**Kick-off: self-driving RFID stocktaking robot**

Warehouse operators count stock by hand with readers, at night and badly. Our integrators want a robot that drives along the racks, reads the tags and reports by radio. Staff start it and check it on a touch screen, standing in the aisle while it faces the rack.

**Volume and money.** 150 a year. Works cost 9,000 euros at most, and no more than 40,000 euros of tooling for the whole robot.

**Reading.** An antenna must pass every height from 0.75 to 2.3 m.

**Getting about**
- It travels through doors 2.0 m high and turns round in a 700 mm aisle.
- It travels at 1 m/s and stops from that within 0.5 m, on ramps too.
- Ramps are 1:12. Door thresholds are 12.7 mm high, bevelled 1:2.
- It must not tip when standing on a 10 degree slope, in any state it can be in.
- 80 kg at most, for the tail lifts of our service vans.

**Power.** 24 V, about 125 W while scanning, 9 hours on a charge. It must use our existing dock, whose two contacts press level strips at the robot's tail, centred 135 and 175 mm above the floor, with 29 V and 12 A.

**People.** It works among staff on dry, dusty indoor floors. The emergency stop sits 0.8 to 1.2 m high. Nothing that moves may trap a hand. A dead robot must stay put, yet one person must be able to wheel it away through those same doors without tools.

**Means.** We have machining, sheet metal, welding, electronics assembly and a paint line. Regular suppliers do castings, mouldings, formed and printed plastics, extrusions, springs, rubber, gears and circuit boards. Motors, batteries and sensors can be bought.

# The design

**Reaching 2.3 m through a 2 m door**

A fixed antenna post tall enough for the top shelf won't pass the door, so the antennas have to rise. One antenna alone would need 1,550 mm of travel. I put three on one mast, 535 mm apart, the lowest at 647 and the highest at 1,717 mm. The top one needs at least 583 mm of lift. A 1,180 mm rail fits in the tower and gives 900 mm. The antennas then sweep 647 to 2,617 mm without a gap, and the robot stands 1,787 mm high when lowered.

The antennas face the rack, so the screen goes on the opposite side of the tower and the robot drives sideways to both. The stop button sits under the screen, at 1,037 mm.

The lift could be a screw or a belt. A fine screw holds itself, but nobody could then lower the mast of a dead robot by hand. I take a 15 mm toothed belt with a spring brake on the motor. A 0.32 N m servo through a 10:1 gearbox at 90% gives 0.32 x 10 x 0.9 / 0.0159 = 181 N at the belt. The moving parts weigh an estimated 5.7 kg, or 56 N. At 150 mm/s the motor turns 900 rpm of its 3,000.

The carriage runs on two rail blocks 200 mm apart, and a 9 mm thick neck passes through an 11 mm slot in the rear cover to carry the mast. At 0.18 g the mast twists that neck with about 5 N m, some 2 to 3 MPa over its 95 mm height. The mast's spine is a 50.8 x 31.75 mm aluminium tube.

**Grip without tipping**

To turn in 700 mm the drive axle goes through the middle of a rounded base. I budget 62 kg, but adding up the pieces comes nearer 68, so I size with 68.

Two drive wheels and four castors on a rigid base could leave a drive wheel hanging in a dip. Springs would cure that, but a tall mast would nod on them. Instead a rocker on each side carries one drive wheel and one front castor, and the rear castors stay on the chassis. Rubber buffers stop each rocker at 4.7 degrees down and 7.2 up. At the wheel that is about 9 and 14 mm against the line through the castors, enough for the 12.7 mm threshold.

The pivot's place is the real choice. Near the axle it loads the tyres, but the two pivots are also the line over which the body tips forward. I estimate the body at 59 kg, with its centre 13 mm behind the axle and 560 mm high with the mast up. The pivots are 110 mm high. At 40 mm ahead of the axle the rear castors would lift at (40 + 13) / 450 = 0.12 g. The spring brakes alone give 2 x 5 / 0.085 = 118 N, or 0.176 g. At 70 mm the limit is 83 / 450 = 0.184 g, so I take 70. That 4% rests on estimates, and at 62 kg the brakes would give 0.193 g. Centre, mass and brake torque must be measured, and the pivots moved forward if the rear castors lift.

The tyres then carry about 28 kg of the 68. Braking at 1.2 m/s² should need a friction of about 0.30 on the level and 0.53 down a ramp. Dry rubber usually gives 0.6. With the mast off its home sensor the driver keeps to 0.3 m/s and 0.5 m/s².

The wheels are bought 6.5 inch hub motors, rated 5 N m. Together they push 118 N. Starting up a 1:12 ramp, taken as 5 degrees, at 0.5 m/s² takes 58 N for the slope, 34 N to accelerate and about 13 N for rolling, so 105 N.

The rockers are milled 6061 aluminium on 12 mm stainless pins. A 6.35 mm steel chassis plate and a 4.76 mm steel deck, held 152.4 mm apart by six posts, form the base. The battery lies between them, low and between the wheels: 25.6 V x 50 Ah = 1,280 Wh, of which nine tenths last 9.2 hours at 125 W.

**The tower**

Three aluminium posts stand on the deck, and all share one 30 x 60 mm extruded section with screw ports in its corners. At 450 lengths a year one die pays, and sawing and drilling do the rest. The middle post carries the rail. Flat laser-cut plates across the front hold the gearbox, part of the electronics and the screen, and tie the posts together.

**Covers for 150 a year**

Injection moulds for a cover over a metre tall would eat the 40,000 euros. Steel sheet needs little tooling, but about 2 m² of it at 1 mm weighs some 16 kg against 6 for 3 mm ABS. That takes most of what is left to 80 kg, and it would shut in the radio antennas. So the large covers are vacuum-formed ABS, with 3 degrees of draft on the tower and mast and generous radii. The tower splits front and rear so that each half leaves its form in one pull. The base's nose and tail bend mainly one way, so they are cut flat and draped hot. Small flat parts are laser-cut, and the few odd sections are printed in PA12.

**Hands near the mast**

The mast runs 6 mm behind the rear cover and comes down towards its shoulder. A pressure-sensitive edge covers the mast's whole foot. A second one under the carriage meets a finger in the slot, which brush strips close. Either stops the lift. The last 220 mm down run at 30 mm/s, and the driver adds at most 20 N to the mast's weight.

The stop button and both edges feed a safety relay. It makes both drivers brake, then removes their torque and opens a contactor, and the spring brakes fall in. Two hold-to-run buttons in the rear cover release them: one frees the wheels, the other lets the mast sink at about 20 mm/s. They work only while the drives are dead.

**Leads, assembly and service**

Three antenna cables and the leads of both safety edges run through a drag chain. All but the carriage edge's lead go on through the neck into the spine. Motor leads have slack for the rockers, and cables pass the deck in grommets.

I build upwards: rear castors and rockers on the chassis plate, then posts and battery, then the deck with its tower frame. Lift, electronics and screen follow, then skirt, side band, rear cover, push grip and mast. Front cover, nose and tail go on last, and each comes off by itself. The battery slides out at the tail on a tray, after the tail cover and its bracket. The isolator, fuse and charge socket sit behind a magnetic hatch.

**Against the brief**

- Antenna heights: met, 647 to 2,617 mm for 750 to 2,300.
- Door: met, 1,787 mm under 2,000.
- 700 mm aisle: met. The base's corner arcs are centred 92 mm from its middle, so it turns within 2 x (92 + 165) = 514 mm.
- Speed: met, 112 rpm at a wheel radius of 85 mm gives 1 m/s.
- Stop within 0.5 m: 1 / (2 x 1.2) = 0.42 m, which leaves 0.08 s to react, to be tested on a ramp, where dust would use up the grip. A grippier tyre must be chosen by that test. Until one holds 0.53 in dust, the navigation computer sets the wheel driver to 0.5 m/s and 0.3 m/s² before each ramp down, and the driver keeps to that on the stop button too. The robot then stops in 0.5² / (2 x 0.3) = 0.42 m, and the tyres need 68 x (0.3 + 0.86) = 79 N, a friction of about 0.30 as on the level. The full 1 m/s down a ramp waits for that tyre.
- Ramps: force is enough; grip to be tested.
- Thresholds: to be tested forwards; missed backwards, where I don't expect it to creep over. Its navigation must turn it round to cross forwards; whether that will do is to be asked of the buyer.
- 10 degrees: missed nose uphill, not shown otherwise. Nose downhill with the mast up, the rear castors lift at atan(83 / 450) = 10.5 degrees, too near for an estimated centre; pivots further forward would add room. Across the slope it is still to be worked out. With the mast up, nose uphill and castors reversed, I expect the front castors to lift at about 9 degrees and the body to lean on its buffers, so it needs a chock; two must come with each robot. The rear castors must move further back, by a distance still to be worked out, and the base's tail must grow with them: the skirt has no room left behind them, but the 700 mm aisle has. The brakes' 118 N also barely exceed the slope's 116 N. They hold no more than 118 / (9.81 x 0.174) = 69 kg there, which the parts I ask for may exceed. A 1:12 ramp needs only 58 N, but on anything steeper the robot must be chocked whichever way it faces.
- Mass: 62 to 68 kg of the 80 by estimate, to be weighed with the parts I ask for.
- 24 V, 125 W and 9 hours: 9.2 hours by sum, to be tested. With the wheel brakes' coils at full voltage, the scanners and floor-edge sensors I ask for below would have only 1,152 / 9 - 125 = 3 W of room, and the bay takes no larger battery. The wheel driver therefore drops the coils to half voltage once the brakes are open, which cuts their 24 W to 6 and makes the room 21 W; that the brakes stay open at that is to be tested.
- Dock: met, strips centred at 135 and 175 mm.
- Stop button: met, 1,037 mm, between 800 and 1,200.
- Dust: not shown. Brushes close the mast's slot, but the fan's vents still need a filter.
- Trapped hands: to be tested.
- Dead robot: the brakes hold it. On the level one person can lower the mast and wheel it away while the battery has charge and the isolator is on; over a threshold that is to be tested, since a hard push rocks the body. Missed with an empty pack, where the release needs a charger on the socket. A small reserve battery must feed it; its size, its charging and its place are still to be worked out.
- Cost and tooling: not costed; both need suppliers' prices before release.

Two weak spots remain from my choices. Pivots this near the axle mean that a push of about 59 x 9.81 x 0.083 / 1.29 = 37 N from behind, 1.4 m up, rocks the body onto its buffers. So a push grip sits 0.6 m up at the tail, where it takes 37 x 1.29 / 0.49 = 97 N. Spacers carry it through the rear cover onto the tower's tail post, so that the ABS takes none of the push. Easing the tyres up a threshold's 1:2 bevel would ask 28 x 9.81 / 2 = 137 N, a friction of 0.5 when driven and more than the grip's 97 N when pushed, so the threshold test must show whether a run-up carries it over with less. If not, the tyres must grip better and the push grip sit lower. And there is no bumper or floor-edge sensor, so avoiding people and steps rests on the lidar, cameras and ultrasonic sensors. The risk assessment has to judge that. Safety laser scanners and floor-edge sensors must watch both ways beyond the 0.42 m stop and act on the safety relay; their price and draw are open.

**Not yet safe on slopes or among staff**

The model below still lacks the longer tail with its rear castors further back, the reserve battery, the safety laser scanners, the floor-edge sensors, the fan's filter and the chocks. All must be in before the robot is released.

design.py (build123d, millimetres) builds the pieces and their assembly, and ends with product, the parts list, where each made piece names the folder of its shop programs. Its other words: bodies: what moves as one, the first standing still; joins: how the copies of a body hold; joints: a tree, each at 0 in the pose drawn; holds_by: the pair that keeps a setting, or hand, or load; loose: taken away before the rest moves; stops: copies that meet at the end of a range; couples: gears, screws, belts and cables; rolls: how it runs on the floor; cables: drawn only; order: each copy with the way it comes from, and how far; show: about six seconds of the product at work; along: threaded on before the wire is fixed; slings: cloth or cord fast to two bodies; bends: pressed aside as the other moves; yearly: how many are made in a year; spec: the ratings, loads, sizes and flows of such a product; drives: what moves each axis; tools: tool points with their payload; unit: two parts of one bought reducer or screw. Part 1 of 5:

FILE: design.py
"""Autonomous RFID stocktaking robot: a two-wheel base, a screen tower and a lifting mast with three antennas.

It drives along +x. The screen faces -y, the antennas face the racks at +y.
"""
import functools
import math

from build123d import *


# ---- Stock and threads
WALL, THICK_ABS, BOARD = 3, 6, 1.6
STEEL_THICK, STEEL, STEEL_BRACKET, STEEL_THIN = 6.35, 4.76, 2.66, 1.52
ALU_THICK, ALU_BRACKET, ALU = 6.35, 4.76, 3.04
PITCH = {3: 0.5, 4: 0.7, 5: 0.8, 6: 1.0, 16: 1.0, 22: 1.5}
CLEAR = {3: 3.4, 4: 4.5, 5: 5.5, 6: 6.6}
INSERT_D, INSERT_L, CLINCH_HOLE = 5, 6, 5.4  # brass insert M4; clinch nut M4
PLUG_HOLE = 12  # for snap-in plugs and cable bushes
PILOT, SMA_HOLE = 2.3, 12  # for a 2.9 tapping screw and a coaxial plug
COUNTERSINK = {3: 6.8, 4: 9, 6: 13.5}  # ISO 10642
GLUE = 0.1
FLAT = 4  # straight between two hot bends

# ---- Base covers
BASE_X, BASE_Y, BASE_R = 245, 228, 165
BASE_END_TURN, BASE_SIDE_TURN = 10, 14  # degrees that the outline turns in its end and side arcs
CREASE_Z = 268
SHELL_FROM, LIDAR_FROM, NOSE_LIGHT_FROM, TAIL_LIGHT_FROM = 0.5, 20, 76, 118  # along the outline, from the middle of each side
SLOT_Z = 194
LIGHT_H, LIGHT_T, NOSE_LIGHT_Z, TAIL_LIGHT_Z = 18, 4, 177, 214
TAPE_W, TAPE_T = 10, 2  # LED tape
CHANNEL_DEPTH, CHANNEL_FLOOR, CHANNEL_LEG, CHANNEL_OVER = 10, 2, 5, 4  # behind each diffuser: its legs are the seat, its floor carries the tape
SONAR, SONAR_TURN, SONAR_Z = (44, 20, 18), 37, 251
SENSOR_EARS, WINDOW_T, WINDOW_LAP = (54, 8, 2), 2, 3  # sensors and window seat on the shell's inside
TRIM, TRIM_Z, TRIM_FLANGE, TRIM_FLANGE_Z = (22, 191, 4), 152, (36, 176, 1.2), 163
SKIRT_Z, SKIRT_H, SKIRT_INSET, SKIRT_DRAFT, SKIRT_R = 37, 37, 1.5, 5, 8
SHELL_Z = SKIRT_Z + SKIRT_H + 0.8
RIB_W, RIB_PLAY, SHELL_SCREW_Z = 14, 0.3, (92, 105)  # nose and tail each slide off after two screws
SIDE_PIN, END_PIN, PIN_D, PIN_NECK, PIN_HEAD, PIN_THREAD = (22, 203), (214, 55), 19.05, 10, 3, 10  # on the deck; the ribs of all four shells slide into their grooves
SHOULDER_RIB_Z, SHOULDER_RIB_W, LUG, PIN_PLAY = CREASE_Z - 3, 20, 15, (0.5, 1.5)  # its lower half is a tongue inside the base's rim; play at the side and end pins

# ---- Tower covers
SEAM, DRAFT = 0.3, 3  # the tower and its shoulder are formed in two halves
TOWER_X, TOWER_Z, TOP_Z, CROWN_R, ARCH_R = 156, 450, 1480, 400, 62
FRONT_Y, EDGE_R, LIP_R = 93, 22, 10
REAR_Y = 83
FLARE_X, FLARE_Y = (120, 44), (110, 54)  # the shoulder's cove radius and its slope from upright
PANEL_X, PANEL_BOTTOM, PANEL_TOP = 125, 350, 1444
PANEL_CROWN, PANEL_R, PANEL_FOOT_CROWN, PANEL_FOOT_R = 400, 36, 300, 70
PANEL_LAP, PANEL_INSET = 12, WALL + 0.2
PANEL_FACE = PANEL_INSET - FRONT_Y
PANEL_BACK = PANEL_FACE + WALL
SCREEN_WINDOW, SCREEN_Z = (226, 169), 1317
MIC_D, MIC_PITCH, MIC_Z = 6, 32, 1425
GRILLE_D, GRILLE_PITCH, GRILLE_ROWS, GRILLE_Z = 4, (9.2, 8), (12, 17, 20, 21, 20, 17, 12), 1160
GROOVE, GROOVE_AT = (50, 6.35, 1.5), 74  # four slanted grooves round the stop button
STOP_HOLE, STOP_Z, BUTTON_HOLE, BUTTON_Z = 22.3, 1037, 16.2, 815
BAND_W, BAND_Z, BAND_PLAY, BAND_FLAT = 44, 757, 0.5, 32
NOTCH_R, NOTCH_OUT = 31.5, 11  # the band's notch ends in a saw's arc
NOTCH_Z = BAND_Z - BAND_PLAY + math.sqrt(NOTCH_R**2 - (NOTCH_OUT + WALL + 1.5) ** 2)
SIDE_LIGHT, SIDE_LIGHT_Z = (14, 346, 5), 1222
DOME_R, DOME_WALL, DOME_Z, DOME_BASE_H, BALL_R = 47.5, 2, 1489.5, 9, 27
DOME_CORD, DOME_GROOVE, DOME_GROOVE_Z = 2, (2.65, DOME_R - DOME_WALL - 1.6), 5  # an O-ring, squeezed by a fifth, holds the dome
MAST_SLOT, MAST_SLOT_Z, BRUSH, BRISTLES = 11, (424, 1451), (8, 3, 1.5), 12  # each end leaves a finger's room beyond the neck's stroke
RELEASE_BUTTONS = [(-100, 1037), (-100, 1090)]  # of the wheels' brakes and of the lift's, in the rear shell
TONGUE, TONGUE_Z = (14, 9, 4, 250), 480  # across the shells' seam: glued and free width, thickness, length
HATCH, HATCH_AT, FINGER_HOLE, HATCH_CORNERS = (62, 170), (-89, 820), 28, (8, 24)  # between two antennas; one large corner keys it
MAGNET, MAGNET_PITCH = (8, 5), 152
FAN, FAN_PITCH, FAN_AT, VENT_W, VENT_LENGTHS = (60, 15), 50, (88, 1250), 6.35, (30, 48, 54, 48, 30)

# ---- Mast
MAST_X, MAST_Y, MAST_DEPTH, MAST_TOP, MAST_EDGE_R = 51, REAR_Y + 6, 39, 1782, 7
MAST_TAPER_R, MAST_TAPER, MAST_CORNER_R = 170, 24, 18
MAST_BOTTOM, MAST_FOOT_R = 425, 10
EDGE, EDGE_CORNER, EDGE_Y, EDGE_LEAD = (2 * MAST_X, 40, 14), 2, MAST_Y + 19, (10, 4)  # safety edge under the mast's whole foot, 4 off the rear shell; x and hole of its lead
ANTENNA, ANTENNA_Y, ANTENNA_CORNERS = (140, 140, 27), 165, 118
ANTENNA_Z = [1717 - 535 * k for k in range(3)]
SPINE, SPINE_WALL, SPINE_Z, SPINE_L = (50.8, 31.75), 3.175, 436, 1314
MAST_TAPE, MAST_TAPE_Z = (1200, 38, 1), 1145  # foam, so that the plastic can grow on the spine
SPINE_FRONT = MAST_Y + WALL + MAST_TAPE[2]
SPINE_REAR = SPINE_FRONT + SPINE[1]
ANTENNA_HOLES, COAX_DROP, LID_HOLE = (32, 60), 55, 19
BRACKET_W, BRACKET_FOOT, BRACKET_DROP, BRACKET_RISE, BRACKET_R = 48, 38, 85, 42, 7.5
BRACKET_PITCH, BRACKET_SCREW_Z = (28, 14), -109
MAST_OPENING, MAST_OPENING_Z = (20, 104), 489  # for the neck and its cable bush
LID_SCREWS = [(0, z) for z in (463, 760, 980, 1290, 1510, 1735)]

# ---- Chassis and wheels
# On each side a rocker carries the drive wheel and the front castor, so that both keep their load on sills and ramps; the rear castors hang on the chassis.
# It is meant to drive forward over a 13 mm bevelled threshold, which is to be tested, and to work on slopes to 5 degrees. On steeper ones it must be chocked.
# The drivers brake at 1.2 m/s2 at most; without current a spring brake holds each wheel.
# The rockers' pivots are the body's front tipping line. For the tyres' grip they lie as near the axle as keeps the rear castors down in every stop.
# While the mast is off its home sensor, the wheel driver keeps to 0.3 m/s and 0.5 m/s2, on the stop button too.
# Down ramps the navigation computer sets it to 0.5 m/s and 0.3 m/s2, on the stop button too, until a tyre has proved its grip in dust.
WHEEL_R, TYRE_W, WHEEL_Y = 85, 45, 175
AXLE_D, AXLE_FLATS = 15, 12  # 6.5 inch hub motor
CASTOR_H, CASTOR_R, CASTOR_TRAIL, CASTOR_PITCH, CASTOR_PLATE, CASTOR_HOLE = 70, 25, 23, 48, 2, 98
FRONT_CASTOR, REAR_CASTOR, CASTOR_SWING = (168, 96), (-156, 119), 7  # a front castor swings so far fore and aft with its rocker
CASTORS = [(x, side * y) for x, y in (FRONT_CASTOR, REAR_CASTOR) for side in (1, -1)]
BRAKE, BRAKE_GLAND, COIL_GLAND_X = (84, 16.5), 8, 14  # 5 N m, on the hub motor's inner side
CHASSIS_Z, CHASSIS_INSET, DECK_INSET, POST_H = CASTOR_H, 9, 4, 152.4
CHASSIS_TOP = CHASSIS_Z + STEEL_THICK
DECK_Z = CHASSIS_TOP + POST_H
DECK_TOP = DECK_Z + STEEL
DECK_CHAMFER = 0.5  # round both faces: a hand meets the rim in the lidar slot, and with the covers off
CARRIER_W, CARRIER_H, CARRIER_Y, CARRIER_R = 34, 37, 118, (3, 10)  # outside and inside corners
CARRIER_Z = WHEEL_R + AXLE_FLATS / 2
CARRIER_SHOULDER_X = 108  # where its back starts to fall to the nose
CARRIER_TAIL, CARRIER_NOSE, MOUNT, MOUNT_SCREW_X = (-57, 101.5), (186, 19), 60, 9  # the tail's end and underside; the nose's end and thickness
ROCKER_WELLS = [(122, 204, 64, 128), (122, 192, 64, 138)]  # x and y, from and to: the chassis plate's opening round a castor mount, and round a rocker's nose
PIVOT_X, PIVOT_Z, PIVOT_D, PIVOT_PLAY, PIVOT_GROOVE = 70, 110, 12, 0.03, (10.4, 5)
PIVOT_FORK, PIVOT_CHEEK, PIVOT_FLOOR, PIVOT_SCREW_PITCH = (32, 60, PIVOT_Z + 14 - CHASSIS_TOP), 11.8, 10, (18, 22)  # 0.4 of end play beside the rocker and its washers
ROCKER_STOP_X = -47  # a buffer under the tail and one over it
CAP, CAP_GAP, CAP_SCREW_X, CAP_THREAD = (52, 34, 24.5), 0.5, 17, 14  # the cap bridges the axle, and its two screws are tightened to 10 N m
AXLE_SLOT = (AXLE_D + 0.2, AXLE_FLATS - CAP_GAP)
POST_D, POST_THREAD = 15.875, 14
BUSH = (12, 14, 15)
DECK_POSTS = [(x, side * y) for x, y in ((106, 76), (-72, 134), (-100, 98)) for side in (1, -1)]
SKIRT_POSTS = [(sx * x, y) for sx in (1, -1) for x, y in ((104, 165), (104, -165), (218, 0))]
BATTERY, BATTERY_X, PAD_T, PAD_FITTED = (268, 170, 128), -44, 3, 2
TRAY_WALL, THIN_R, STRAP_X, STRAP_W, STRAP_FOOT, STRAP_SCREW = 30, 1.6, -66, 40, 108, (10, 100)
DRAWER_FLANGE, DRAWER_RELIEF, DRAWER_TAB, DRAWER_SCREW = 90, 3, 20, (12, 60)  # the battery tray's rear end
STAND, STAND_X, STAND_R, STAND_SCREW = (60, 28, 95), 212, 3, (194, 20)  # brackets in the nose and the tail
DEPTH_CAMERA, DEPTH_CAMERA_Z, WINDOW_TURN = (25, 88, 24), 125, 5.6
CONTACT_BLOCK, CONTACT_Z, CONTACT_BAR, CONTACT_PITCH, CONTACT_SCREW_Y, CONTACT_THREAD = (30, 96, 66), 155, (88, 14), 40, 37, 12
LIDAR_X, LIDAR_D, LIDAR_PITCH = 185, 44, 46
LIDAR_WALL_X, LIDAR_WALL_TURN, LIDAR_WALL_R, LIDAR_WALL_LEGS, LIDAR_WALL_H = 144, 36, 20, (203, 94), DECK_Z - SLOT_Z - 0.5
WALL_TAB, WALL_TAB_AT = (20, 4), 70  # a tab on each wing stands in a slot of the deck
GROMMETS, GROMMET_HOLE = [(76, 68), (-128, 128), (-172, -102), (-8, -52)], 32  # the two in the tail lie beside the battery's way out

# ---- Tower frame
PROFILE, PROFILE_WALLS, PROFILE_PORT, PROFILE_L, PROFILE_THREAD = (30, 60), (3, 6), (9.5, 24.5), 1196, 18
UPRIGHT_X, FRAME_Y = 122, 10
FRAME_X = (-UPRIGHT_X, 0, UPRIGHT_X)
FRAME_FRONT, FRAME_REAR = FRAME_Y - PROFILE[1] / 2, FRAME_Y + PROFILE[1] / 2
FRAME_HALF, FRAME_TOP = UPRIGHT_X + PROFILE[0] / 2, DECK_TOP + PROFILE_L
MOTOR_PLATE_Z, TRAY_Z, HEAD_PLATE_Z = (236, 320), (480, 960), (1190, 1429)
MOTOR_PLATE_SCREWS = [(x, z) for x in FRAME_X for z in (262, 305)]
TRAY_SCREWS = [(x, z) for x in FRAME_X for z in (492, 948)]
HEAD_PLATE_SCREWS = [(x, z) for x in FRAME_X for z in (1202, 1420)]
PLATE_FACE = FRAME_FRONT - ALU
COVER_POSTS = [(s * 84, z) for z in (505, 942, 1206, 1419) for s in (-1, 1)]
TIED_POSTS = COVER_POSTS[2:]  # these run on to screws in the rear shell; the lowest two are pegs
COVER_POST_D, COVER_POST_L = 16, PLATE_FACE - PANEL_BACK
SPIGOT, SPIGOT_HOLE, DIMPLE = (10, ALU + 10), 12, (5, 1.5)  # a post's spigot hangs in the frame, and its point sits in a dimple of the panel
STOP_POSTS, STOP_POST_L = [(0, STOP_Z + 30), (0, STOP_Z - 48)], FRAME_FRONT - PANEL_BACK  # they lead a blow on the stop button into the column
SHELL_POSTS = [(s * UPRIGHT_X, z) for z in (520, 950, 1330) for s in (-1, 1)]
SERVICE_POSTS, SERVICE_PLATE = [(-UPRIGHT_X, z) for z in (760, 880)], (-132, -64, 750, 890)
ISOLATOR_Z, FUSE_Z, CHARGE_Z, LAN_Z = 866, 834, 806, 775
BAND_SCREW_Z = (785, 1025)
GRIP, GRIP_Y, GRIP_SCREW_Z = (20, 56, 12), 23, (535, 665)  # push grip on the tail's upright: its legs' diameter and height, and what its screws clamp
GRIP_NUT, GRIP_SPACER = (7, 1), (14, 20)  # the nut's hole and head; the spacers pass through the rear shell, beside its seam tongue
GRIP_FOOT = -FRAME_HALF - GRIP_NUT[1] - GRIP_SPACER[1]
SHORT, BAND_POST, SERVICE_POST, SKIRT_POST, LONG, STOP_HANGER, COVER_TIE = 10, 15, 20, 30, 40, 70, 90  # hexagon standoffs
SHELL_POST = BASE_X - WALL - STAND_X
BAND_X, BAND_TOP = FRAME_HALF + BAND_POST + WALL, FRAME_TOP + ALU_THICK + LONG + WALL
DOME_PCD, DOME_SINK, CAMERA_SCREW_X, CABLE_HOLE = 24, (6.5, 3.5), 36, 9
SCREEN, VESA = (242, 185, 21.6), 75  # VESA 75
SPEAKER_X, SPEAKER_PITCH, SPEAKER_D = 32, 42, 48

# ---- Lift
STROKE = 900
RAIL_L, RAIL_Z, RAIL_PITCH, RAIL_HOLES, RAIL_H, RAIL_SINK = 1180, 835, 60, 20, 15, 5.3  # profile rail, size 15
BLOCK, BLOCK_H, BLOCK_PITCH, BLOCK_Z = (34, 61.4), 28, 26, (281, 481)
CARRIAGE_X, CARRIAGE_T, CARRIAGE_Z, CARRIAGE_FLANGE, CARRIAGE_SINK = 32, 8, (255, 508), (10, 16), 4.4
CARRIAGE_Y, TONGUE_W, INSIDE_R = FRAME_REAR + BLOCK_H, 24, 5
CARRIAGE_EDGE = (32, CARRIAGE_T, 12)  # a safety edge under the carriage, which runs just behind the mast's slot
NECK_W, NECK_Z, NECK_SCREW_Z, NECK_THREAD = 9, (440, 535), (448, 478, 508), 15
NECK_CABLE_Z, NECK_SLOT, NECK_RELIEF = 524, (4.763, 10.5), (2.5, 515)  # the antenna cables and their MMCX plugs pass through a slot
BELT_PITCH, BELT_W, BELT_BACK, BELT_LAND, BELT_TOOTH, TEETH = 5, 15, 1.17, 0.57, 1.9, 20  # HTD 5M
PULLEY_R = BELT_PITCH * TEETH / (2 * math.pi)
BELT_X, BELT_Y = -CARRIAGE_X - STEEL - BELT_BACK - PULLEY_R, -1
DRIVE_Z, BELT_SPAN = 260, 222 * BELT_PITCH
IDLER_Z = DRIVE_Z + BELT_SPAN
PULLEY_W, PULLEY_FLANGE, PULLEY_HUB, SHAFT_D = 20, (36, 1.5), (23, 8), 10
GEARBOX_PILOT, GEARBOX_PCD, GEAR_RATIO, MOTOR_PILOT, MOTOR_PCD = 26, 34, 10, 30, 46
ARM_H, ARM_SCREW_Y, ARM_SCREW_PITCH, BELT_ARM_Z, CHAIN_ARM_Z = 50, 62, 30, 385, 465
CLAMP, CLAMP_SCREW, CLAMP_CHANNEL = (32, 50, 9.5), (24, 36), (BELT_W + 1, BELT_BACK + BELT_LAND - 0.2)  # it squeezes the belt by 0.2
FORK, FORK_CHEEK, FORK_ABOVE, FORK_BRIDGE, FORK_SCREW_X = (36, 32, 54), 5, 40, 18, 11
IDLER_BEARING, SHIM_T, CLIP_GROOVE = (10, 19, 5), 1, (8, 1.05)  # 6800; DIN 6799
CHAIN, CHAIN_Y, CHAIN_PITCH, CHAIN_BEND_Z, CHAIN_FIXED_Z = (15, 26), 13, 20, 420, 935
CHAIN_X = (CARRIAGE_X - CHAIN[0] / 2, UPRIGHT_X - PROFILE[0] / 2 - CHAIN[0] / 2)
SENSOR, SENSOR_Y, SENSOR_PITCH = (18, 32, 12), 26, 14
SENSOR_Z = (BELT_ARM_Z - ARM_H / 2, BELT_ARM_Z + ARM_H / 2 + STROKE)
BUFFER, BUFFER_R, BUFFER_AT = (15, 15), 1.5, (-26, 64)
TOP_NOTCH = (17.5, 31.5, -2)  # in the top plate, for the cables that rise with the carriage

# ---- Electrics: case, pitch of its screws, place
FLANGE_T = 2
WHEEL_DRIVER = ((84, 100, 40), (60, 112), (139, 0))
NAV_COMPUTER = ((110, 96, 42), (122, 76), (80, -100))
CONTACTOR = ((40, 40, 50), (0, 54), (-185, 10))
WHEEL_RELAY, LIFT_RELAY = (((44, 30, 36), (56, 0), at) for at in ((-146, -119), (-120, -135)))
BUSBAR = ((66, 20, 14), (76, 0), (-122, -66))
RESISTOR = ((28, 16, 14), (18, 22), (-160, 92))
LIFT_DRIVER = ((76, 100, 32), (56, 112), (-52, 595))
SAFETY_RELAY = ((45, 90, 36), (28, 102), (52, 595))
READER = ((166, 100, 28), (178, 80), (0, 735))
DISPLAY_COMPUTER = ((120, 76, 26), (132, 56), (0, 880))
POWER_BOARD = ((186, 84), (150, 74), (0, 138))
MOTION_BOARD = ((80, 66), (72, 58), (61, 14))
MIC_BOARD, MIC_TAPE, MIC_PLUG = (132, 18), 1, (-32, 0)
POWER_PLUGS = {"battery": (-60, -23), "dock": (-78, 14), "socket": (-78, -10), "charge": (-56, 35), "computer": (57, 20), "reader": (57, 0), "display": (57, -16),
               "motion": (38, -35), "release": (-61, -35), "interlock": (-49, -35), "safety": (-38, -35), "button": (-24, -35)}
XT60_PITCH = 7.2
MOTION_PLUGS = {"supply": (-24, 27), "tail side light": (-12.5, 27), "tail light": (-3, 27), "nose light": (6.5, 27), "nose side light": (16, 27), "fan": (25.5, 27),
                "left sonar": (34, 12), "bus": (34, -6), "home": (-21, -27), "top": (-8, -27), "right sonar": (21, -27)}
RADIO_ANTENNAS = [(-85, 1340), (85, 1340)]

UP, DOWN, FRONT, REAR, RIGHT, LEFT = (0, 0, 0), (180, 0, 0), (90, 0, 0), (-90, 0, 0), (0, 90, 0), (0, -90, 0)  # where a piece's z points
ABOVE, BELOW = (Align.CENTER, Align.CENTER, Align.MIN), (Align.CENTER, Align.CENTER, Align.MAX)


def sin(angle):
    return math.sin(math.radians(angle))


def cos(angle):
    return math.cos(math.radians(angle))


def grid(pitch, at=(0, 0)):
    """The corners of a rectangular hole pattern."""
    return sorted({(at[0] + i * pitch[0] / 2, at[1] + k * pitch[1] / 2) for i in (-1, 1) for k in (-1, 1)})


def circle_of(d, count, first, at=(0, 0)):
    return [(at[0] + d / 2 * cos(first + 360 * k / count), at[1] + d / 2 * sin(first + 360 * k / count)) for k in range(count)]


# ---- Hole patterns that two pieces share
CASTOR_SCREWS = [p for at in CASTORS for p in grid((CASTOR_PITCH, CASTOR_PITCH), at)]
PIVOTS, ROCKER_STOPS = ([(x, side * CARRIER_Y) for side in (1, -1)] for x in (PIVOT_X, ROCKER_STOP_X))
PIVOT_SCREWS = [p for at in PIVOTS for p in grid(PIVOT_SCREW_PITCH, at)]
MOUNT_SCREWS = [p for side in (1, -1) for p in grid((2 * MOUNT_SCREW_X, 0), (FRONT_CASTOR[0], side * CARRIER_Y))]
SHELL_PINS = [p for x, y in (SIDE_PIN, END_PIN) for p in grid((2 * x, 2 * y))]
RESISTOR_SCREWS = grid(*RESISTOR[1:])[::3]
STRAP_SCREWS = grid((2 * STRAP_SCREW[0], 2 * STRAP_SCREW[1]), (STRAP_X, 0))
DRAWER_HOLES = grid((0, 2 * DRAWER_SCREW[1]), (-BATTERY[0] / 2 - DRAWER_SCREW[0], 0))
DRAWER_SCREWS = [(BATTERY_X + x, y) for x, y in DRAWER_HOLES]
STAND_SCREWS = grid((2 * STAND_SCREW[0], 2 * STAND_SCREW[1]))
PORTS = grid((2 * PROFILE_PORT[0], 2 * PROFILE_PORT[1]))
FOOT_SCREWS = [(x + u, FRAME_Y + v) for x in FRAME_X for u, v in PORTS]
TOP_SCREWS = [(x, y) for x, y in FOOT_SCREWS if abs(x) < UPRIGHT_X and (abs(x) > PROFILE[0] or y > FRAME_Y)]
LIDAR_SCREWS = grid((LIDAR_PITCH, LIDAR_PITCH), (LIDAR_X, 0))
BOARD_POSTS = [*grid(*POWER_BOARD[1:]), *grid(*MOTION_BOARD[1:])]
TRAY_UNIT_SCREWS = [p for unit in (LIFT_DRIVER, SAFETY_RELAY, READER, DISPLAY_COMPUTER) for p in grid(*unit[1:])]
RAIL_SCREW_Z = [RAIL_Z + RAIL_PITCH * (k - (RAIL_HOLES - 1) / 2) for k in range(RAIL_HOLES)]
BLOCK_SCREWS = [p for z in BLOCK_Z for p in grid((BLOCK_PITCH, BLOCK_PITCH), (0, z))]
GEARBOX_SCREWS = circle_of(GEARBOX_PCD, 4, 45, (BELT_X, DRIVE_Z))
TENSION_SCREWS = grid((2 * FORK_SCREW_X, 0), (BELT_X, BELT_Y))
DOME_SCREWS = circle_of(DOME_PCD, 3, 270)
VESA_SCREWS = grid((VESA, VESA), (0, SCREEN_Z))
SPEAKER_SCREWS = [p for s in (-1, 1) for p in grid((SPEAKER_PITCH, SPEAKER_PITCH), (s * SPEAKER_X, 0))]
FAN_SCREWS = grid((FAN_PITCH, FAN_PITCH), FAN_AT)
VENTS = [(FAN_AT[0], FAN_AT[1] + 10 * (k - 2), length) for k, length in enumerate(VENT_LENGTHS)]
MICS = [MIC_PITCH * (k - 1.5) for k in range(4)]
GRILLE = [(GRILLE_PITCH[0] * (k - (count - 1) / 2), GRILLE_Z + GRILLE_PITCH[1] * (row - 3)) for row, count in enumerate(GRILLE_ROWS) for k in range(count)]
GROOVES = [(x, z, 45 if x * (z - STOP_Z) > 0 else -45) for x, z in grid((2 * GROOVE_AT, 2 * GROOVE_AT), (0, STOP_Z))]
BRACKET_SCREWS = [p for z in ANTENNA_Z for p in grid(BRACKET_PITCH, (0, z + BRACKET_SCREW_Z))]
NECK_SCREWS = [(0, z) for z in NECK_SCREW_Z]
COAX_Z = [z - COAX_DROP for z in ANTENNA_Z]
SENSOR_SCREW_Z = [z + s * SENSOR_PITCH / 2 for z in SENSOR_Z for s in (-1, 1)]
CHAIN_SCREW_Z = [[z + s * 7 for s in (-1, 1)] for z in (CHAIN_ARM_Z, CHAIN_FIXED_Z)]
ARM_SCREW_Z = [[z + s * ARM_SCREW_PITCH / 2 for s in (-1, 1)] for z in (BELT_ARM_Z, CHAIN_ARM_Z)]

# ---- Tapped holes of the plates, by thread
CHASSIS_TAPS = {6: CASTOR_SCREWS[8:], 4: [*ROCKER_STOPS, *STRAP_SCREWS, *DRAWER_SCREWS, *STAND_SCREWS, *SKIRT_POSTS, *grid(*WHEEL_DRIVER[1:]), *grid(*WHEEL_RELAY[1:])]}
DECK_TAPS = {4: [*grid(*NAV_COMPUTER[1:]), *grid(*CONTACTOR[1:]), *grid(*LIFT_RELAY[1:]), *grid(*BUSBAR[1:]), *ROCKER_STOPS, BUFFER_AT], 3: [*LIDAR_SCREWS, *BOARD_POSTS, *RESISTOR_SCREWS]}
MOUNT_TAPS = {6: [*grid((CASTOR_PITCH, CASTOR_PITCH)), *grid((2 * MOUNT_SCREW_X, 0), (0, CARRIER_Y - FRONT_CASTOR[1]))]}
TOP_PLATE_TAPS = {4: [BUFFER_AT], 3: DOME_SCREWS}
BELT_ARM_TAPS = {3: grid(CLAMP_SCREW, (BELT_Y, 0))}
CHAIN_ARM_TAPS = {3: [(CHAIN_Y, z - CHAIN_ARM_Z) for z in CHAIN_SCREW_Z[0]]}
CONTACT_BAR_TAPS = {4: grid((2 * CONTACT_SCREW_Y, 0))}


# ---------------------------------------------------------------- outlines of straights and arcs
# A path is a start, a heading and legs; a leg is (length, degrees turned to the left).

def bend(radius, angle):
    return radius * math.radians(abs(angle)), angle


def walk(start, heading, legs):
    here, edges = Vector(*start), []
    for length, turn in legs:
        chords = [2 * length / math.radians(turn) * sin(turn * s / 2) if turn else length * s for s in (0.5, 1)]
        middle, end = (here + Vector(cos(heading + turn * s / 2), sin(heading + turn * s / 2)) * c for s, c in zip((0.5, 1), chords))
        edges.append(Edge.make_three_point_arc(here, middle, end) if turn else Edge.make_line(here, end))
        here, heading = end, heading + turn
    return edges


def to_left(path, by):
    (x, y), heading, legs = path
    return (x - by * sin(heading), y + by * cos(heading)), heading, [(length - by * math.radians(turn), turn) for length, turn in legs]


def ribbon(path, thickness):
    """The section of a bent sheet that lies to the left of the path."""
    a, b = walk(*path), walk(*to_left(path, thickness))
    return Face(Wire([*a, Edge.make_line(a[-1] @ 1, b[-1] @ 1), *b, Edge.make_line(b[0] @ 0, a[0] @ 0)]))


def closed(path):
    edges = walk(*path)
    gap = (edges[-1] @ 1 - edges[0] @ 0).length > 0.001
    face = Face(Wire([*edges, Edge.make_line(edges[-1] @ 1, edges[0] @ 0)] if gap else edges))
    return face if face.normal_at().Z > 0 else -face


def mirrored(legs):
    """The legs up to a line of symmetry, and on beyond it."""
    return [*legs[:-1], (2 * legs[-1][0], 2 * legs[-1][1]), *legs[-2::-1]]


def quarter(a, b, r, first, last, lean=0.0, flat=0.0):
    """A quarter of an oval with half axes a and b: a gentle arc that turns by first, a corner of radius r, a gentle arc that turns by last."""
    corner = 90 - lean - first - last
    fixed = [(flat, lean + first), (2 * r * sin(corner / 2), lean + first + corner / 2), (flat, 90 - last)]
    u, v = a - sum(c * sin(t) for c, t in fixed), b - sum(c * cos(t) for c, t in fixed)
    p, q = lean + first / 2, 90 - last / 2
    chords = (v * sin(q) - u * cos(q)) / sin(q - p), (u * cos(p) - v * sin(p)) / sin(q - p)
    ends = [(c * math.radians(t / 2) / sin(t / 2) if t else c, t) for c, t in zip(chords, (first, last))]
    flats = [(flat, 0)] if flat else []
    return [ends[0], *flats, bend(r, corner), *flats, ends[1]]


BASE_QUARTER = quarter(BASE_Y, BASE_X, BASE_R, BASE_SIDE_TURN, BASE_END_TURN, flat=FLAT)
SIDE_R, END_R = (length / math.radians(turn) for length, turn in BASE_QUARTER[::4])


def base_path(inset, skip):
    """Round one end of the base, leaving out the length skip on each side."""
    before, legs = [], list(BASE_QUARTER)
    while skip > legs[0][0]:
        skip -= legs[0][0]
        before.append(legs.pop(0))
    length, turn = legs[0]
    before.append((skip, turn * skip / length))
    start = walk((0, -BASE_Y), 0, before)[-1] @ 1
    return to_left(((start.X, start.Y), sum(t for _, t in before), mirrored([(length - skip, turn - before[-1][1]), *legs[1:]])), inset)


def base_outline(inset):
    half = mirrored([bend(SIDE_R, 2 * BASE_SIDE_TURN), *BASE_QUARTER[1:]])[:-1]
    start = SIDE_R * -sin(BASE_SIDE_TURN), SIDE_R * (1 - cos(BASE_SIDE_TURN)) - BASE_Y
    return closed(to_left((start, -BASE_SIDE_TURN, half * 2), inset))


def sonar_place(side):
    """On the nose's corner, z pointing out."""
    spot = walk((0, -BASE_Y), 0, [*BASE_QUARTER[:2], bend(BASE_R, SONAR_TURN - BASE_SIDE_TURN)])[-1] @ 1
    return Plane((spot.X, -side * spot.Y, SONAR_Z), (cos(SONAR_TURN), -side * sin(SONAR_TURN), 0), (sin(SONAR_TURN), side * cos(SONAR_TURN), 0)).location


REAR_CAMERA_PLACE = Plane((BASE_X, 0, SONAR_Z), (0, 1, 0), (1, 0, 0)).location  # on the tail shell, as that is drawn


def arch_legs(half, rise, crown, corner):
    """Up one side of an arch and over to its middle."""
    lean = math.degrees(math.asin((half - corner) / (crown - corner)))
    return [(rise - crown + (crown - corner) * cos(lean), 0), bend(corner, 90 - lean), bend(crown, lean)]


def flare(z, reach, radius, angle, inset):
    """The share of its reach that the shoulder has at height z: a cove, a straight slope and a lip."""
    top = CREASE_Z + (radius + LIP_R) * sin(angle) + (reach - (radius + LIP_R) * (1 - cos(angle))) * cos(angle) / sin(angle)
    lip, cove = LIP_R - inset, radius + inset
    if z <= CREASE_Z + lip * sin(angle):
        return 1 - (lip - math.sqrt(lip**2 - (z - CREASE_Z) ** 2)) / reach
    if z >= top - cove * sin(angle):
        return (cove - math.sqrt(cove**2 - max(top - z, 0) ** 2)) / reach
    return (cove * (1 - cos(angle)) + (top - cove * sin(angle) - z) * sin(angle) / cos(angle)) / reach


def shoulder_section(z, inset):
    """Between the tower's rounded rectangle and the base's oval."""
    along = flare(z, BASE_X - TOWER_X, *FLARE_X, inset)
    a, edges = TOWER_X + (BASE_X - TOWER_X) * along - inset, []
    for way, depth in ((1, REAR_Y), (-1, FRONT_Y)):
        across = flare(z, BASE_Y - depth, *FLARE_Y, inset)
        share = (along + across) / 2
        b, r = depth + (BASE_Y - depth) * across - inset, EDGE_R + (BASE_R - EDGE_R) * share - inset
        edges += walk((way * a, 0), way * 90 + DRAFT, mirrored(quarter(a, b, r, (BASE_END_TURN - DRAFT) * share, BASE_SIDE_TURN * share, DRAFT)))
    return Pos(0, 0, z) * Wire(edges)


def tower_path(inset, foot):
    return to_left(((TOWER_X, foot), 90, mirrored(arch_legs(TOWER_X, TOP_Z - foot, CROWN_R, ARCH_R))), inset)


def panel_outline(grow):
    rise = (PANEL_TOP - PANEL_BOTTOM) / 2
    top, foot = arch_legs(PANEL_X, rise, PANEL_CROWN, PANEL_R), arch_legs(PANEL_X, rise, PANEL_FOOT_CROWN, PANEL_FOOT_R)
    side = (top[0][0] + foot[0][0], 0)
    return closed(to_left(((PANEL_X, PANEL_BOTTOM + rise - foot[0][0]), 90, [side, *mirrored(top[1:]), side, *mirrored(foot[1:])]), -grow))


def mast_outline(inset):
    taper, corner = bend(MAST_TAPER_R, MAST_TAPER), bend(MAST_CORNER_R, 90 - MAST_TAPER)
    tip = walk((MAST_X, 0), 90, [taper, corner])[-1] @ 1
    side = (MAST_TOP - tip.Y - MAST_BOTTOM - MAST_FOOT_R, 0)
    legs = [*mirrored([side, taper, corner, (tip.X, 0)]), *mirrored([bend(MAST_FOOT_R, 90), (MAST_X - MAST_FOOT_R, 0)])]
    return closed(to_left(((MAST_X, MAST_BOTTOM + MAST_FOOT_R), 90, legs), inset))


def band_path():
    """The tower's arch, with a flat on top for the dome."""
    a, b = BAND_X - BAND_FLAT / 2, BAND_TOP - BAND_Z
    side, _, corner, flat, crown = quarter(a, b, ARCH_R - 1, 0, 17, flat=FLAT)
    return (BAND_X, BAND_Z), 90, mirrored([(side[0] + FLAT, 0), corner, flat, crown, (BAND_FLAT / 2, 0)])


def lidar_wall_path():
    wing, middle = LIDAR_WALL_LEGS
    half = [(wing, 0), bend(LIDAR_WALL_R, LIDAR_WALL_TURN), (middle / 2, 0)]
    reach = walk((0, 0), 90 - LIDAR_WALL_TURN, half)[-1] @ 1
    return (LIDAR_WALL_X - reach.X, -reach.Y), 90 - LIDAR_WALL_TURN, mirrored(half)


def window_path(grow):
    """The opening for the depth camera, longer by grow at each end."""
    turn = WINDOW_TURN + math.degrees(grow / END_R)
    return (BASE_X - END_R * (1 - cos(turn)), -END_R * sin(turn)), 90 - turn, [bend(END_R, 2 * turn)]


def wall_tabs():
    """Where the lidar wall's tabs stand: x along the wall, in the middle of its thickness."""
    wings = walk(*to_left(lidar_wall_path(), WALL / 2))[::4]
    along = WALL_TAB_AT / LIDAR_WALL_LEGS[0]
    return [Location(wing @ share, 90 + side * LIDAR_WALL_TURN) for wing, share, side in zip(wings, (along, 1 - along), (-1, 1))]


def rocker_angle(face, buffer):
    """How far the rocker turns until the face of its tail at one height meets the rim of the buffer at another."""
    reach, rise = PIVOT_X - ROCKER_STOP_X + BUFFER[0] / 2 - BUFFER_R, abs(buffer - PIVOT_Z) + BUFFER_R
    return round(math.degrees(math.atan2(rise, reach) - math.asin((abs(face - PIVOT_Z) + BUFFER_R) / math.hypot(reach, rise))), 2)


# 9 down and 14 up at the drive wheel, against the line through its two castors
DROOP, BUMP = rocker_angle(CARRIER_TAIL[1], CHASSIS_TOP + BUFFER[1]), rocker_angle(CARRIER_Z + CARRIER_H, DECK_Z - STOP_HANGER - BUFFER[1])


def tray_path():
    r, half = THIN_R + STEEL_THIN, BATTERY[0] / 2 + THIN_R + STEEL_THIN
    return (-half, TRAY_WALL), -90, mirrored([(TRAY_WALL - r, 0), bend(r, 90), (half - r, 0)])


def strap_path():
    r, half, high = THIN_R + STEEL_THIN, BATTERY[1] / 2 + 1, STEEL_THIN + BATTERY[2] + PAD_FITTED
    return (-STRAP_FOOT, 0), 0, mirrored([(STRAP_FOOT - half - r, 0), bend(r, 90), (high - r - THIN_R, 0), bend(THIN_R, -90), (half - THIN_R, 0)])


def stand_path():
    r = STAND_R + STEEL_BRACKET
    return (STAND_X - STAND[1], 0), 0, [(STAND[1] - r, 0), bend(r, 90), (STAND[2] - r, 0)]


def bracket_path():
    """Up the spine, out, and up the antenna's back; heights from the antenna's middle."""
    r, reach = BRACKET_R + ALU_BRACKET, ANTENNA_Y - SPINE_REAR
    legs = [(BRACKET_FOOT - BRACKET_R, 0), bend(BRACKET_R, -90), (reach - ALU_BRACKET - BRACKET_R - r, 0), bend(r, 90), (BRACKET_DROP + BRACKET_RISE - r, 0)]
    return (SPINE_REAR + ALU_BRACKET, -BRACKET_DROP - BRACKET_FOOT), 90, legs


# ---------------------------------------------------------------- features of the piece that is being built

def holes(d, points):
    """Round holes in a sketch."""
    with Locations(*points):
        Circle(d / 2, mode=Mode.SUBTRACT)


def tapped_holes(taps):
    for d, points in taps.items():
        holes(d, points)


def bores(d, depth, places):
    """Holes that go in along -z of each place."""
    with Locations(*places):
        Cylinder(d / 2, depth, align=BELOW, mode=Mode.SUBTRACT)


def blind_threads(d, depth, places):
    bores(d, depth, places)
    bores(d - PITCH[d], depth + 4 * PITCH[d], places)


def lead_ins(d, size, places):
    with Locations(*places):
        Cone(d / 2, d / 2 + size, size, align=BELOW, mode=Mode.SUBTRACT)


def countersinks(d, depth, places):
    bores(CLEAR[d], depth, places)
    lead_ins(CLEAR[d], (COUNTERSINK[d] - CLEAR[d]) / 2, places)


def turned(points):
    """A half section (radius, height) turned about z."""
    revolve(Plane.XZ * Face(Wire.make_polygon(points)), Axis.Z)


def on_front(points, y):
    return [Location((x, y, z), FRONT) for x, z in points]


def on_rear(points, y):
    return [Location((x, y, z), REAR) for x, z in points]


def on_top(points, z):
    return [Location((x, y, z), UP) for x, y in points]


def under(points, z):
    return [Location((x, y, z), DOWN) for x, y in points]


def on_side(x, y, heights, way):
    return [Location((x, y, z), way) for z in heights]


# ---------------------------------------------------------------- tower covers

def drafted_body(outline, depth, edge, angle):
    """An outline drawn out along +z with draft, its far edge rounded."""
    with BuildPart() as body:
        extrude(outline, depth, dir=(0, 0, 1))
        draft(body.faces().filter_by(lambda f: abs(f.normal_at().Z) < 0.5), Plane.XY, angle)
        fillet(body.faces().sort_by(Axis.Z)[-1].edges(), edge)
    return body.part


@functools.cache
def tower_body(inset):
    """The solid tower and shoulder, inset from the outer skin."""
    outline = Plane.XZ * closed(tower_path(inset, TOWER_Z))
    lip = [CREASE_Z + (LIP_R - inset) * sin(FLARE_Y[1] * k / 3) for k in range(4)]
    cove = [lip[-1] + (TOWER_Z - lip[-1]) * (k / 13) ** 1.3 for k in range(14)]
    with BuildPart() as body:
        for way, depth in ((1, REAR_Y), (-1, FRONT_Y)):
            with BuildPart() as half:
                extrude(outline, depth - inset, dir=(0, way, 0))
                draft([f for f in half.faces().sort_by(Axis.Z)[1:] if abs(f.normal_at().Y) < 0.5], Plane(origin=(0, 0, 0), z_dir=(0, way, 0)), DRAFT)
                fillet(half.faces().sort_by(Axis((0, 0, 0), (0, way, 0)))[-1].edges().sort_by(Axis.Z)[1:], EDGE_R - inset)
        for heights in (cove, lip):
            add(Solid.make_loft([shoulder_section(z, inset) for z in heights]))
    return body.part


@functools.cache
def tower_skin():
    """Both shells as one, with the notch that the side band fills."""
    with BuildPart() as skin:
        add(tower_body(0))
        add(tower_body(WALL), mode=Mode.SUBTRACT)
        with BuildSketch(Plane.XZ):
            with Locations((0, BAND_Z - BAND_PLAY + NOTCH_R + TOP_Z / 2)):
                Rectangle(3 * TOWER_X, TOP_Z)
            with Locations(*((s * (TOWER_X + NOTCH_OUT), NOTCH_Z) for s in (-1, 1))):
                Circle(NOTCH_R)
        extrude(amount=BAND_W / 2 + BAND_PLAY, both=True, mode=Mode.SUBTRACT)
    return skin.part


def make_front_shell():
    with BuildPart() as shell:
        add(tower_skin())
        split(bisect_by=Plane.XZ.offset(SEAM))
        extrude(Plane.XZ * panel_outline(0), BASE_Y, mode=Mode.SUBTRACT)
    return shell.part


def hatch_outline(inset):
    with BuildSketch() as outline:
        Rectangle(HATCH[0] - 2 * inset, HATCH[1] - 2 * inset)
        *corners, key = outline.vertices().sort_by(Axis((0, 0, 0), (1, 1, 0)))
        fillet(corners, HATCH_CORNERS[0] - inset)
        fillet(outline.vertices().sort_by_distance(key)[0], HATCH_CORNERS[1] - inset)
    return outline.sketch


def rear_openings():
    with BuildSketch() as openings:  # mast slot, hatch, release buttons and vents
        with Locations((0, sum(MAST_SLOT_Z) / 2)):
            SlotOverall(MAST_SLOT_Z[1] - MAST_SLOT_Z[0], MAST_SLOT, rotation=90)
        with Locations(HATCH_AT):
            add(hatch_outline(0))
        with Locations(*RELEASE_BUTTONS):
            Circle(BUTTON_HOLE / 2)
        for x, z, length in VENTS:
            with Locations((x, z)):
                SlotOverall(length, VENT_W)
    return openings.sketch


def make_rear_shell():
    with BuildPart() as shell:
        add(tower_skin())
        split(bisect_by=Plane.XZ.offset(-SEAM), keep=Keep.BOTTOM)
        extrude(Plane.XZ * rear_openings(), BASE_Y, dir=(0, 1, 0), mode=Mode.SUBTRACT)
        bores(CLEAR[5], 2 * WALL, on_rear([*SHELL_POSTS, *TIED_POSTS], REAR_Y + 1))  # wide, so that the plastic can grow
        bores(CLEAR[4], 2 * WALL, on_rear(FAN_SCREWS, REAR_Y + 1))
        bores(GRIP_SPACER[0] + 2, 4 * WALL, on_side(-TOWER_X - 1, GRIP_Y, GRIP_SCREW_Z, LEFT))
    return shell.part


def screen_window():
    with BuildSketch() as window:
        with Locations((0, SCREEN_Z)):
            RectangleRounded(*SCREEN_WINDOW, 3.5)
    return window.sketch


def make_front_panel():
    face = Plane.XZ.offset(-PANEL_FACE)
    with BuildPart() as panel:
        add(tower_body(PANEL_INSET))
        add(tower_body(PANEL_INSET + WALL), mode=Mode.SUBTRACT)
        extrude(Plane.XZ * panel_outline(PANEL_LAP), BASE_Y, mode=Mode.INTERSECT)
        split(bisect_by=Plane.XZ.offset(-PANEL_BACK))
        with BuildSketch(face):
            add(screen_window())
            for d, points in ((MIC_D, [(x, MIC_Z) for x in MICS]), (GRILLE_D, GRILLE), (STOP_HOLE, [(0, STOP_Z)]), (BUTTON_HOLE, [(0, BUTTON_Z)])):
                with Locations(*points):
                    Circle(d / 2)
        extrude(amount=-2 * WALL, mode=Mode.SUBTRACT)
        with BuildSketch(face):
            with Locations(*(Location((x, z), angle) for x, z, angle in GROOVES)):
                SlotOverall(*GROOVE[:2])
        extrude(amount=-GROOVE[2], mode=Mode.SUBTRACT)
        with Locations(*on_rear([*COVER_POSTS, *STOP_POSTS], PANEL_BACK)):
            Cone(0, DIMPLE[0] / 2, DIMPLE[1], align=BELOW, mode=Mode.SUBTRACT)
    return panel.part

def make_side_band():
    with BuildPart() as band:
        extrude(Plane.XZ * ribbon(band_path(), WALL), BAND_W / 2, both=True)
        with BuildSketch(Plane.YZ):
            with Locations((0, SIDE_LIGHT_Z)):
                SlotOverall(SIDE_LIGHT[1] + 2 * GLUE, SIDE_LIGHT[0] + 2 * GLUE, rotation=90)
        extrude(amount=BASE_X, both=True, mode=Mode.SUBTRACT)
        screws = [*on_side(BAND_X, 0, BAND_SCREW_Z, RIGHT), *on_side(-BAND_X, 0, BAND_SCREW_Z, LEFT)]
        countersinks(3, WALL, screws)
        bores(CLEAR[3], WALL, on_top(DOME_SCREWS, BAND_TOP))
        bores(CABLE_HOLE, WALL, [Location((0, 0, BAND_TOP))])
    return band.part


def make_side_diffuser():
    with BuildPart() as diffuser:
        with BuildSketch():
            SlotOverall(SIDE_LIGHT[1], SIDE_LIGHT[0])
        extrude(amount=SIDE_LIGHT[2])
    return diffuser.part


DOME_BASE_PROFILE = [(0, 0), (BAND_FLAT / 2, 0), (BAND_FLAT / 2, 1), (DOME_R, 1), (DOME_R, 4), (DOME_R - DOME_WALL - 0.2, 4), (DOME_R - DOME_WALL - 0.2, DOME_BASE_H - 0.5), (DOME_R - DOME_WALL - 0.7, DOME_BASE_H), (0, DOME_BASE_H)]


def make_dome_base():
    with BuildPart() as base:
        turned(DOME_BASE_PROFILE)
        with BuildSketch(Plane.XY.offset(DOME_GROOVE_Z)):
            Circle(DOME_R)
            Circle(DOME_GROOVE[1], mode=Mode.SUBTRACT)
        extrude(amount=DOME_GROOVE[0], mode=Mode.SUBTRACT)
        bores(CABLE_HOLE, DOME_BASE_H, [Location((0, 0, DOME_BASE_H))])
        bores(CLEAR[3], DOME_BASE_H, on_top(DOME_SCREWS, DOME_BASE_H))
        bores(*DOME_SINK, on_top(DOME_SCREWS, DOME_BASE_H))
        bores(PILOT, DOME_BASE_H, on_top(grid((2 * CAMERA_SCREW_X, 0)), DOME_BASE_H))
    return base.part


POST_POINT = [(0, 0.4 - DIMPLE[1]), (0.5, 0.4 - DIMPLE[1]), (DIMPLE[0] / 2 - 0.15, 0)]
SPIGOT_END, SPIGOT_LEAD = COVER_POST_L + SPIGOT[1], 1


def make_cover_post():
    r = SPIGOT[0] / 2
    with BuildPart() as post:
        turned([*POST_POINT, (COVER_POST_D / 2, 0), (COVER_POST_D / 2, COVER_POST_L), (r, COVER_POST_L), (r, SPIGOT_END - SPIGOT_LEAD), (r - SPIGOT_LEAD, SPIGOT_END), (0, SPIGOT_END)])
        bores(INSERT_D, INSERT_L + 4, [Location((0, 0, SPIGOT_END))])
    return post.part


def make_stop_post():
    with BuildPart() as post:
        turned([*POST_POINT, (COVER_POST_D / 2, 0), (COVER_POST_D / 2, STOP_POST_L), (0, STOP_POST_L)])
    return post.part


def make_seam_tongue():
    """Glued inside the rear shell's edge, at +y; the front shell's edge slides over its free half."""
    (glued, free, thick, long), slope = TONGUE, sin(DRAFT) / cos(DRAFT)
    with BuildPart() as tongue:
        with BuildSketch():
            Polygon((-GLUE - glued * slope, glued), (-thick, glued), (-thick, -free), (-2, -free), (-RIB_PLAY - (free - 3) * slope, 3 - free), (-GLUE, 0), align=None)
        extrude(amount=long)
    return tongue.part


def pin_slots(pins, play, angle):
    """Open from each pin toward the shell's seam, which lies at that angle."""
    with Locations(*(Location(pin, angle) for pin in pins)), Locations((END_PIN[1] / 2, 0)):
        SlotCenterToCenter(END_PIN[1], PIN_NECK + 2 * play, mode=Mode.SUBTRACT)


def make_shoulder_rib():
    """The rear one; the front one is the same, turned round."""
    outer, inner = (Pos(0, 0, -z) * Face(shoulder_section(z, inset)) for z, inset in ((SHOULDER_RIB_Z + THICK_ABS, WALL + GLUE), (CREASE_Z, WALL + SHOULDER_RIB_W)))
    with BuildSketch() as room:
        add(inner)
        with Locations((0, SIDE_PIN[1])):
            RectangleRounded(2 * (SIDE_PIN[0] + LUG), 2 * LUG - 4, 3, mode=Mode.SUBTRACT)
        with Locations(*grid((2 * END_PIN[0], 0), (0, END_PIN[1]))):
            RectangleRounded(2 * LUG, 2 * LUG, 3, mode=Mode.SUBTRACT)
    with BuildPart() as rib:
        with BuildSketch():
            add(outer)
            add(room.sketch, mode=Mode.SUBTRACT)
            with Locations((0, 1)):
                Rectangle(3 * BASE_X, 2 * BASE_Y, align=(Align.CENTER, Align.MAX), mode=Mode.SUBTRACT)
            for (x, y), play in zip((SIDE_PIN, END_PIN), PIN_PLAY):
                pin_slots(grid((2 * x, 0), (0, y)), play, -90)
        extrude(amount=THICK_ABS)
    return rib.part


def make_speaker_baffle():
    with BuildPart() as baffle:
        with BuildSketch():
            RectangleRounded(2 * SPEAKER_X + 60, 60, 5)
            holes(SPEAKER_D, grid((2 * SPEAKER_X, 0)))
            holes(PILOT, SPEAKER_SCREWS)
        extrude(amount=THICK_ABS)
    return baffle.part


def make_screen_gasket():
    with BuildPart() as gasket:
        with BuildSketch():
            RectangleRounded(*SCREEN[:2], 4)
            RectangleRounded(SCREEN_WINDOW[0] + 1, SCREEN_WINDOW[1] + 1, 2, mode=Mode.SUBTRACT)
        extrude(amount=PAD_T)
    return gasket.part


def make_microphone_tape():
    with BuildPart() as tape:
        with BuildSketch():
            RectangleRounded(*MIC_BOARD, 2)
            holes(3, [(x, 0) for x in MICS])
        extrude(amount=MIC_TAPE)
    return tape.part


def make_hatch():
    with BuildPart() as hatch:
        with BuildSketch():
            add(hatch_outline(0.5))
            holes(FINGER_HOLE, [(0, LAN_Z - HATCH_AT[1])])  # for a finger, and for the network plug
        extrude(amount=WALL)
    return hatch.part


def make_hatch_frame():
    with BuildPart() as frame:
        with BuildSketch():
            RectangleRounded(HATCH[0] + 20, HATCH[1] + 24, 10)
            RectangleRounded(HATCH[0] - 12, HATCH[1] - 36, 6, mode=Mode.SUBTRACT)
            holes(MAGNET[0] + 2 * GLUE, grid((0, MAGNET_PITCH)))
        extrude(amount=THICK_ABS)
    return frame.part


# ---------------------------------------------------------------- base covers

def base_strip(inset, thickness, skip, z, high):
    with BuildPart() as strip:
        extrude(Pos(0, 0, z) * ribbon(base_path(inset, skip), thickness), high, dir=(0, 0, 1))
    return strip.part


def light_slot(skip, z):
    return base_strip(-1, WALL + 2, skip - GLUE, z - LIGHT_H / 2 - GLUE, LIGHT_H + 2 * GLUE)


def shell_blank():
    with BuildPart() as blank:
        add(base_strip(0, WALL, SHELL_FROM, SHELL_Z, CREASE_Z - 0.5 - SHELL_Z))
        bores(CLEAR[5], 2 * WALL, on_side(BASE_X + 1, 0, SHELL_SCREW_Z, RIGHT))
    return blank.part


def make_nose_shell():
    with BuildPart() as shell:
        add(shell_blank())
        add([base_strip(-1, WALL + 2, LIDAR_FROM, SLOT_Z, DECK_Z - SLOT_Z), light_slot(NOSE_LIGHT_FROM, NOSE_LIGHT_Z)], mode=Mode.SUBTRACT)
        with BuildSketch(*(Plane(sonar_place(side)) for side in (-1, 1))):
            SlotOverall(SONAR[0] + 0.5, SONAR[1] + 2 * GLUE)
        extrude(amount=-3 * WALL, mode=Mode.SUBTRACT)
        extrude(Pos(0, 0, DEPTH_CAMERA_Z) * ribbon(to_left(window_path(0), -1), WALL + 2), DEPTH_CAMERA[2] / 2 + GLUE, both=True, mode=Mode.SUBTRACT)
    return shell.part


def make_tail_shell():
    with BuildPart() as shell:
        add(shell_blank())
        add(light_slot(TAIL_LIGHT_FROM, TAIL_LIGHT_Z), mode=Mode.SUBTRACT)
        with Locations((BASE_X, 0, CONTACT_Z)):
            Box(30, CONTACT_BLOCK[1] + 2, CONTACT_BLOCK[2] + 2, mode=Mode.SUBTRACT)
        with BuildSketch(Plane(REAR_CAMERA_PLACE)):
            SlotOverall(SONAR[0] + 0.5, SONAR[1] + 2 * GLUE)
        extrude(amount=-3 * WALL, mode=Mode.SUBTRACT)
    return shell.part


def make_nose_diffuser():
    return base_strip(WALL - LIGHT_T, LIGHT_T, NOSE_LIGHT_FROM, -LIGHT_H / 2, LIGHT_H)


def make_tail_diffuser():
    return base_strip(WALL - LIGHT_T, LIGHT_T, TAIL_LIGHT_FROM, -LIGHT_H / 2, LIGHT_H)


def make_camera_window():
    with BuildPart() as window:
        extrude(ribbon(to_left(window_path(WINDOW_LAP), WALL + GLUE), WINDOW_T), DEPTH_CAMERA[2] / 2 + WINDOW_LAP, both=True)
    return window.part


def make_shell_rib():
    return base_strip(WALL + GLUE, RIB_W, 4, 0, THICK_ABS)


def make_deck_rib():
    """Its forked ends tie the ends of its shell to the deck."""
    pins = grid((0, 2 * SIDE_PIN[1]), (SIDE_PIN[0], 0))
    with BuildPart() as rib:
        with BuildSketch():
            add(ribbon(base_path(WALL + GLUE, 4), RIB_W))
            with Locations(*pins):
                RectangleRounded(2 * LUG, 2 * LUG - 4, 3)
            pin_slots(pins, PIN_PLAY[0], 180)
        extrude(amount=THICK_ABS)
    return rib.part


PIN_GROOVES = [(0, THICK_ABS + 2 * RIB_PLAY), (SHOULDER_RIB_Z - DECK_TOP - RIB_PLAY, SHOULDER_RIB_Z - DECK_TOP + THICK_ABS + RIB_PLAY)]
PIN_H = PIN_GROOVES[1][1] + PIN_HEAD


def make_shell_pin():
    (_, foot), (low, high), r, neck = *PIN_GROOVES, PIN_D / 2, PIN_NECK / 2
    with BuildPart() as pin:
        turned([(0, 0), (neck, 0), (neck, foot), (r - 1, foot), (r, foot + 1), (r, low), (neck, low), (neck, high), (r, high), (r, PIN_H - 1), (r - 1, PIN_H), (0, PIN_H)])
        blind_threads(4, PIN_THREAD, [Location((0, 0, 0), DOWN)])
    return pin.part


def make_lidar_floor():
    start, heading, legs = lidar_wall_path()
    longer = (start[0] - 10 * cos(heading), start[1] - 10 * sin(heading)), heading, mirrored([(legs[0][0] + 10, 0), legs[1], (legs[2][0] / 2, 0)])
    with BuildPart() as floor:
        with BuildSketch():
            add(closed(base_path(WALL + GLUE, LIDAR_FROM)))
            add(closed(to_left(longer, WALL + 1)), mode=Mode.SUBTRACT)
        extrude(amount=WALL)
    return floor.part


def make_lidar_wall():
    with BuildPart() as wall:
        extrude(ribbon(lidar_wall_path(), WALL), LIDAR_WALL_H, dir=(0, 0, 1))
        with Locations((0, 0, LIDAR_WALL_H)), Locations(*wall_tabs()):
            Box(WALL_TAB[0], WALL, WALL_TAB[1], align=ABOVE)
    return wall.part


def make_seam_trim():
    with BuildPart() as trim:
        with BuildSketch():
            RectangleRounded(*TRIM[:2], 9)
        extrude(amount=TRIM[2])
        fillet(trim.edges().group_by(Axis.Z)[-1], 2.5)
        with BuildSketch():
            with Locations((0, TRIM_FLANGE_Z - TRIM_Z)):
                RectangleRounded(*TRIM_FLANGE[:2], 3)
        extrude(amount=TRIM_FLANGE[2])
    return trim.part


def skirt_body(inset):
    """Upside down: the rim on z = 0."""
    return drafted_body(base_outline(SKIRT_INSET + inset), SKIRT_H - inset, SKIRT_R - inset, SKIRT_DRAFT)


def skirt_openings():
    with BuildSketch() as openings:
        with Locations(*CASTORS[:2]):
            SlotCenterToCenter(2 * CASTOR_SWING, CASTOR_HOLE)
        with Locations(*CASTORS[2:]):
            Circle(CASTOR_HOLE / 2)
        with Locations(*grid((0, 2 * WHEEL_Y - BRAKE[1]))):
            RectangleRounded(2 * WHEEL_R - 4, TYRE_W + BRAKE[1] + 8, 6)
    return openings.sketch


def make_skirt():
    with BuildPart() as skirt:
        add(skirt_body(0))
        add(skirt_body(WALL), mode=Mode.SUBTRACT)
        extrude(Pos(0, 0, SKIRT_H) * skirt_openings(), -SKIRT_R, mode=Mode.SUBTRACT)
        bores(CLEAR[5], WALL, on_top(SKIRT_POSTS, SKIRT_H))
    return skirt.part


# ---------------------------------------------------------------- mast

def mast_body(inset):
    """Lying on its rim, its face up."""
    return drafted_body(mast_outline(inset), MAST_DEPTH - inset, MAST_EDGE_R - inset, DRAFT)


def upright_slot(wide, long, middle):
    with BuildSketch() as slot:
        with Locations((0, middle)):
            SlotOverall(long, wide, rotation=90)
    return slot.sketch


def neck_outline(grow):
    return upright_slot(NECK_W + 2 * grow, NECK_Z[1] - NECK_Z[0] + 2 * grow, sum(NECK_Z) / 2)
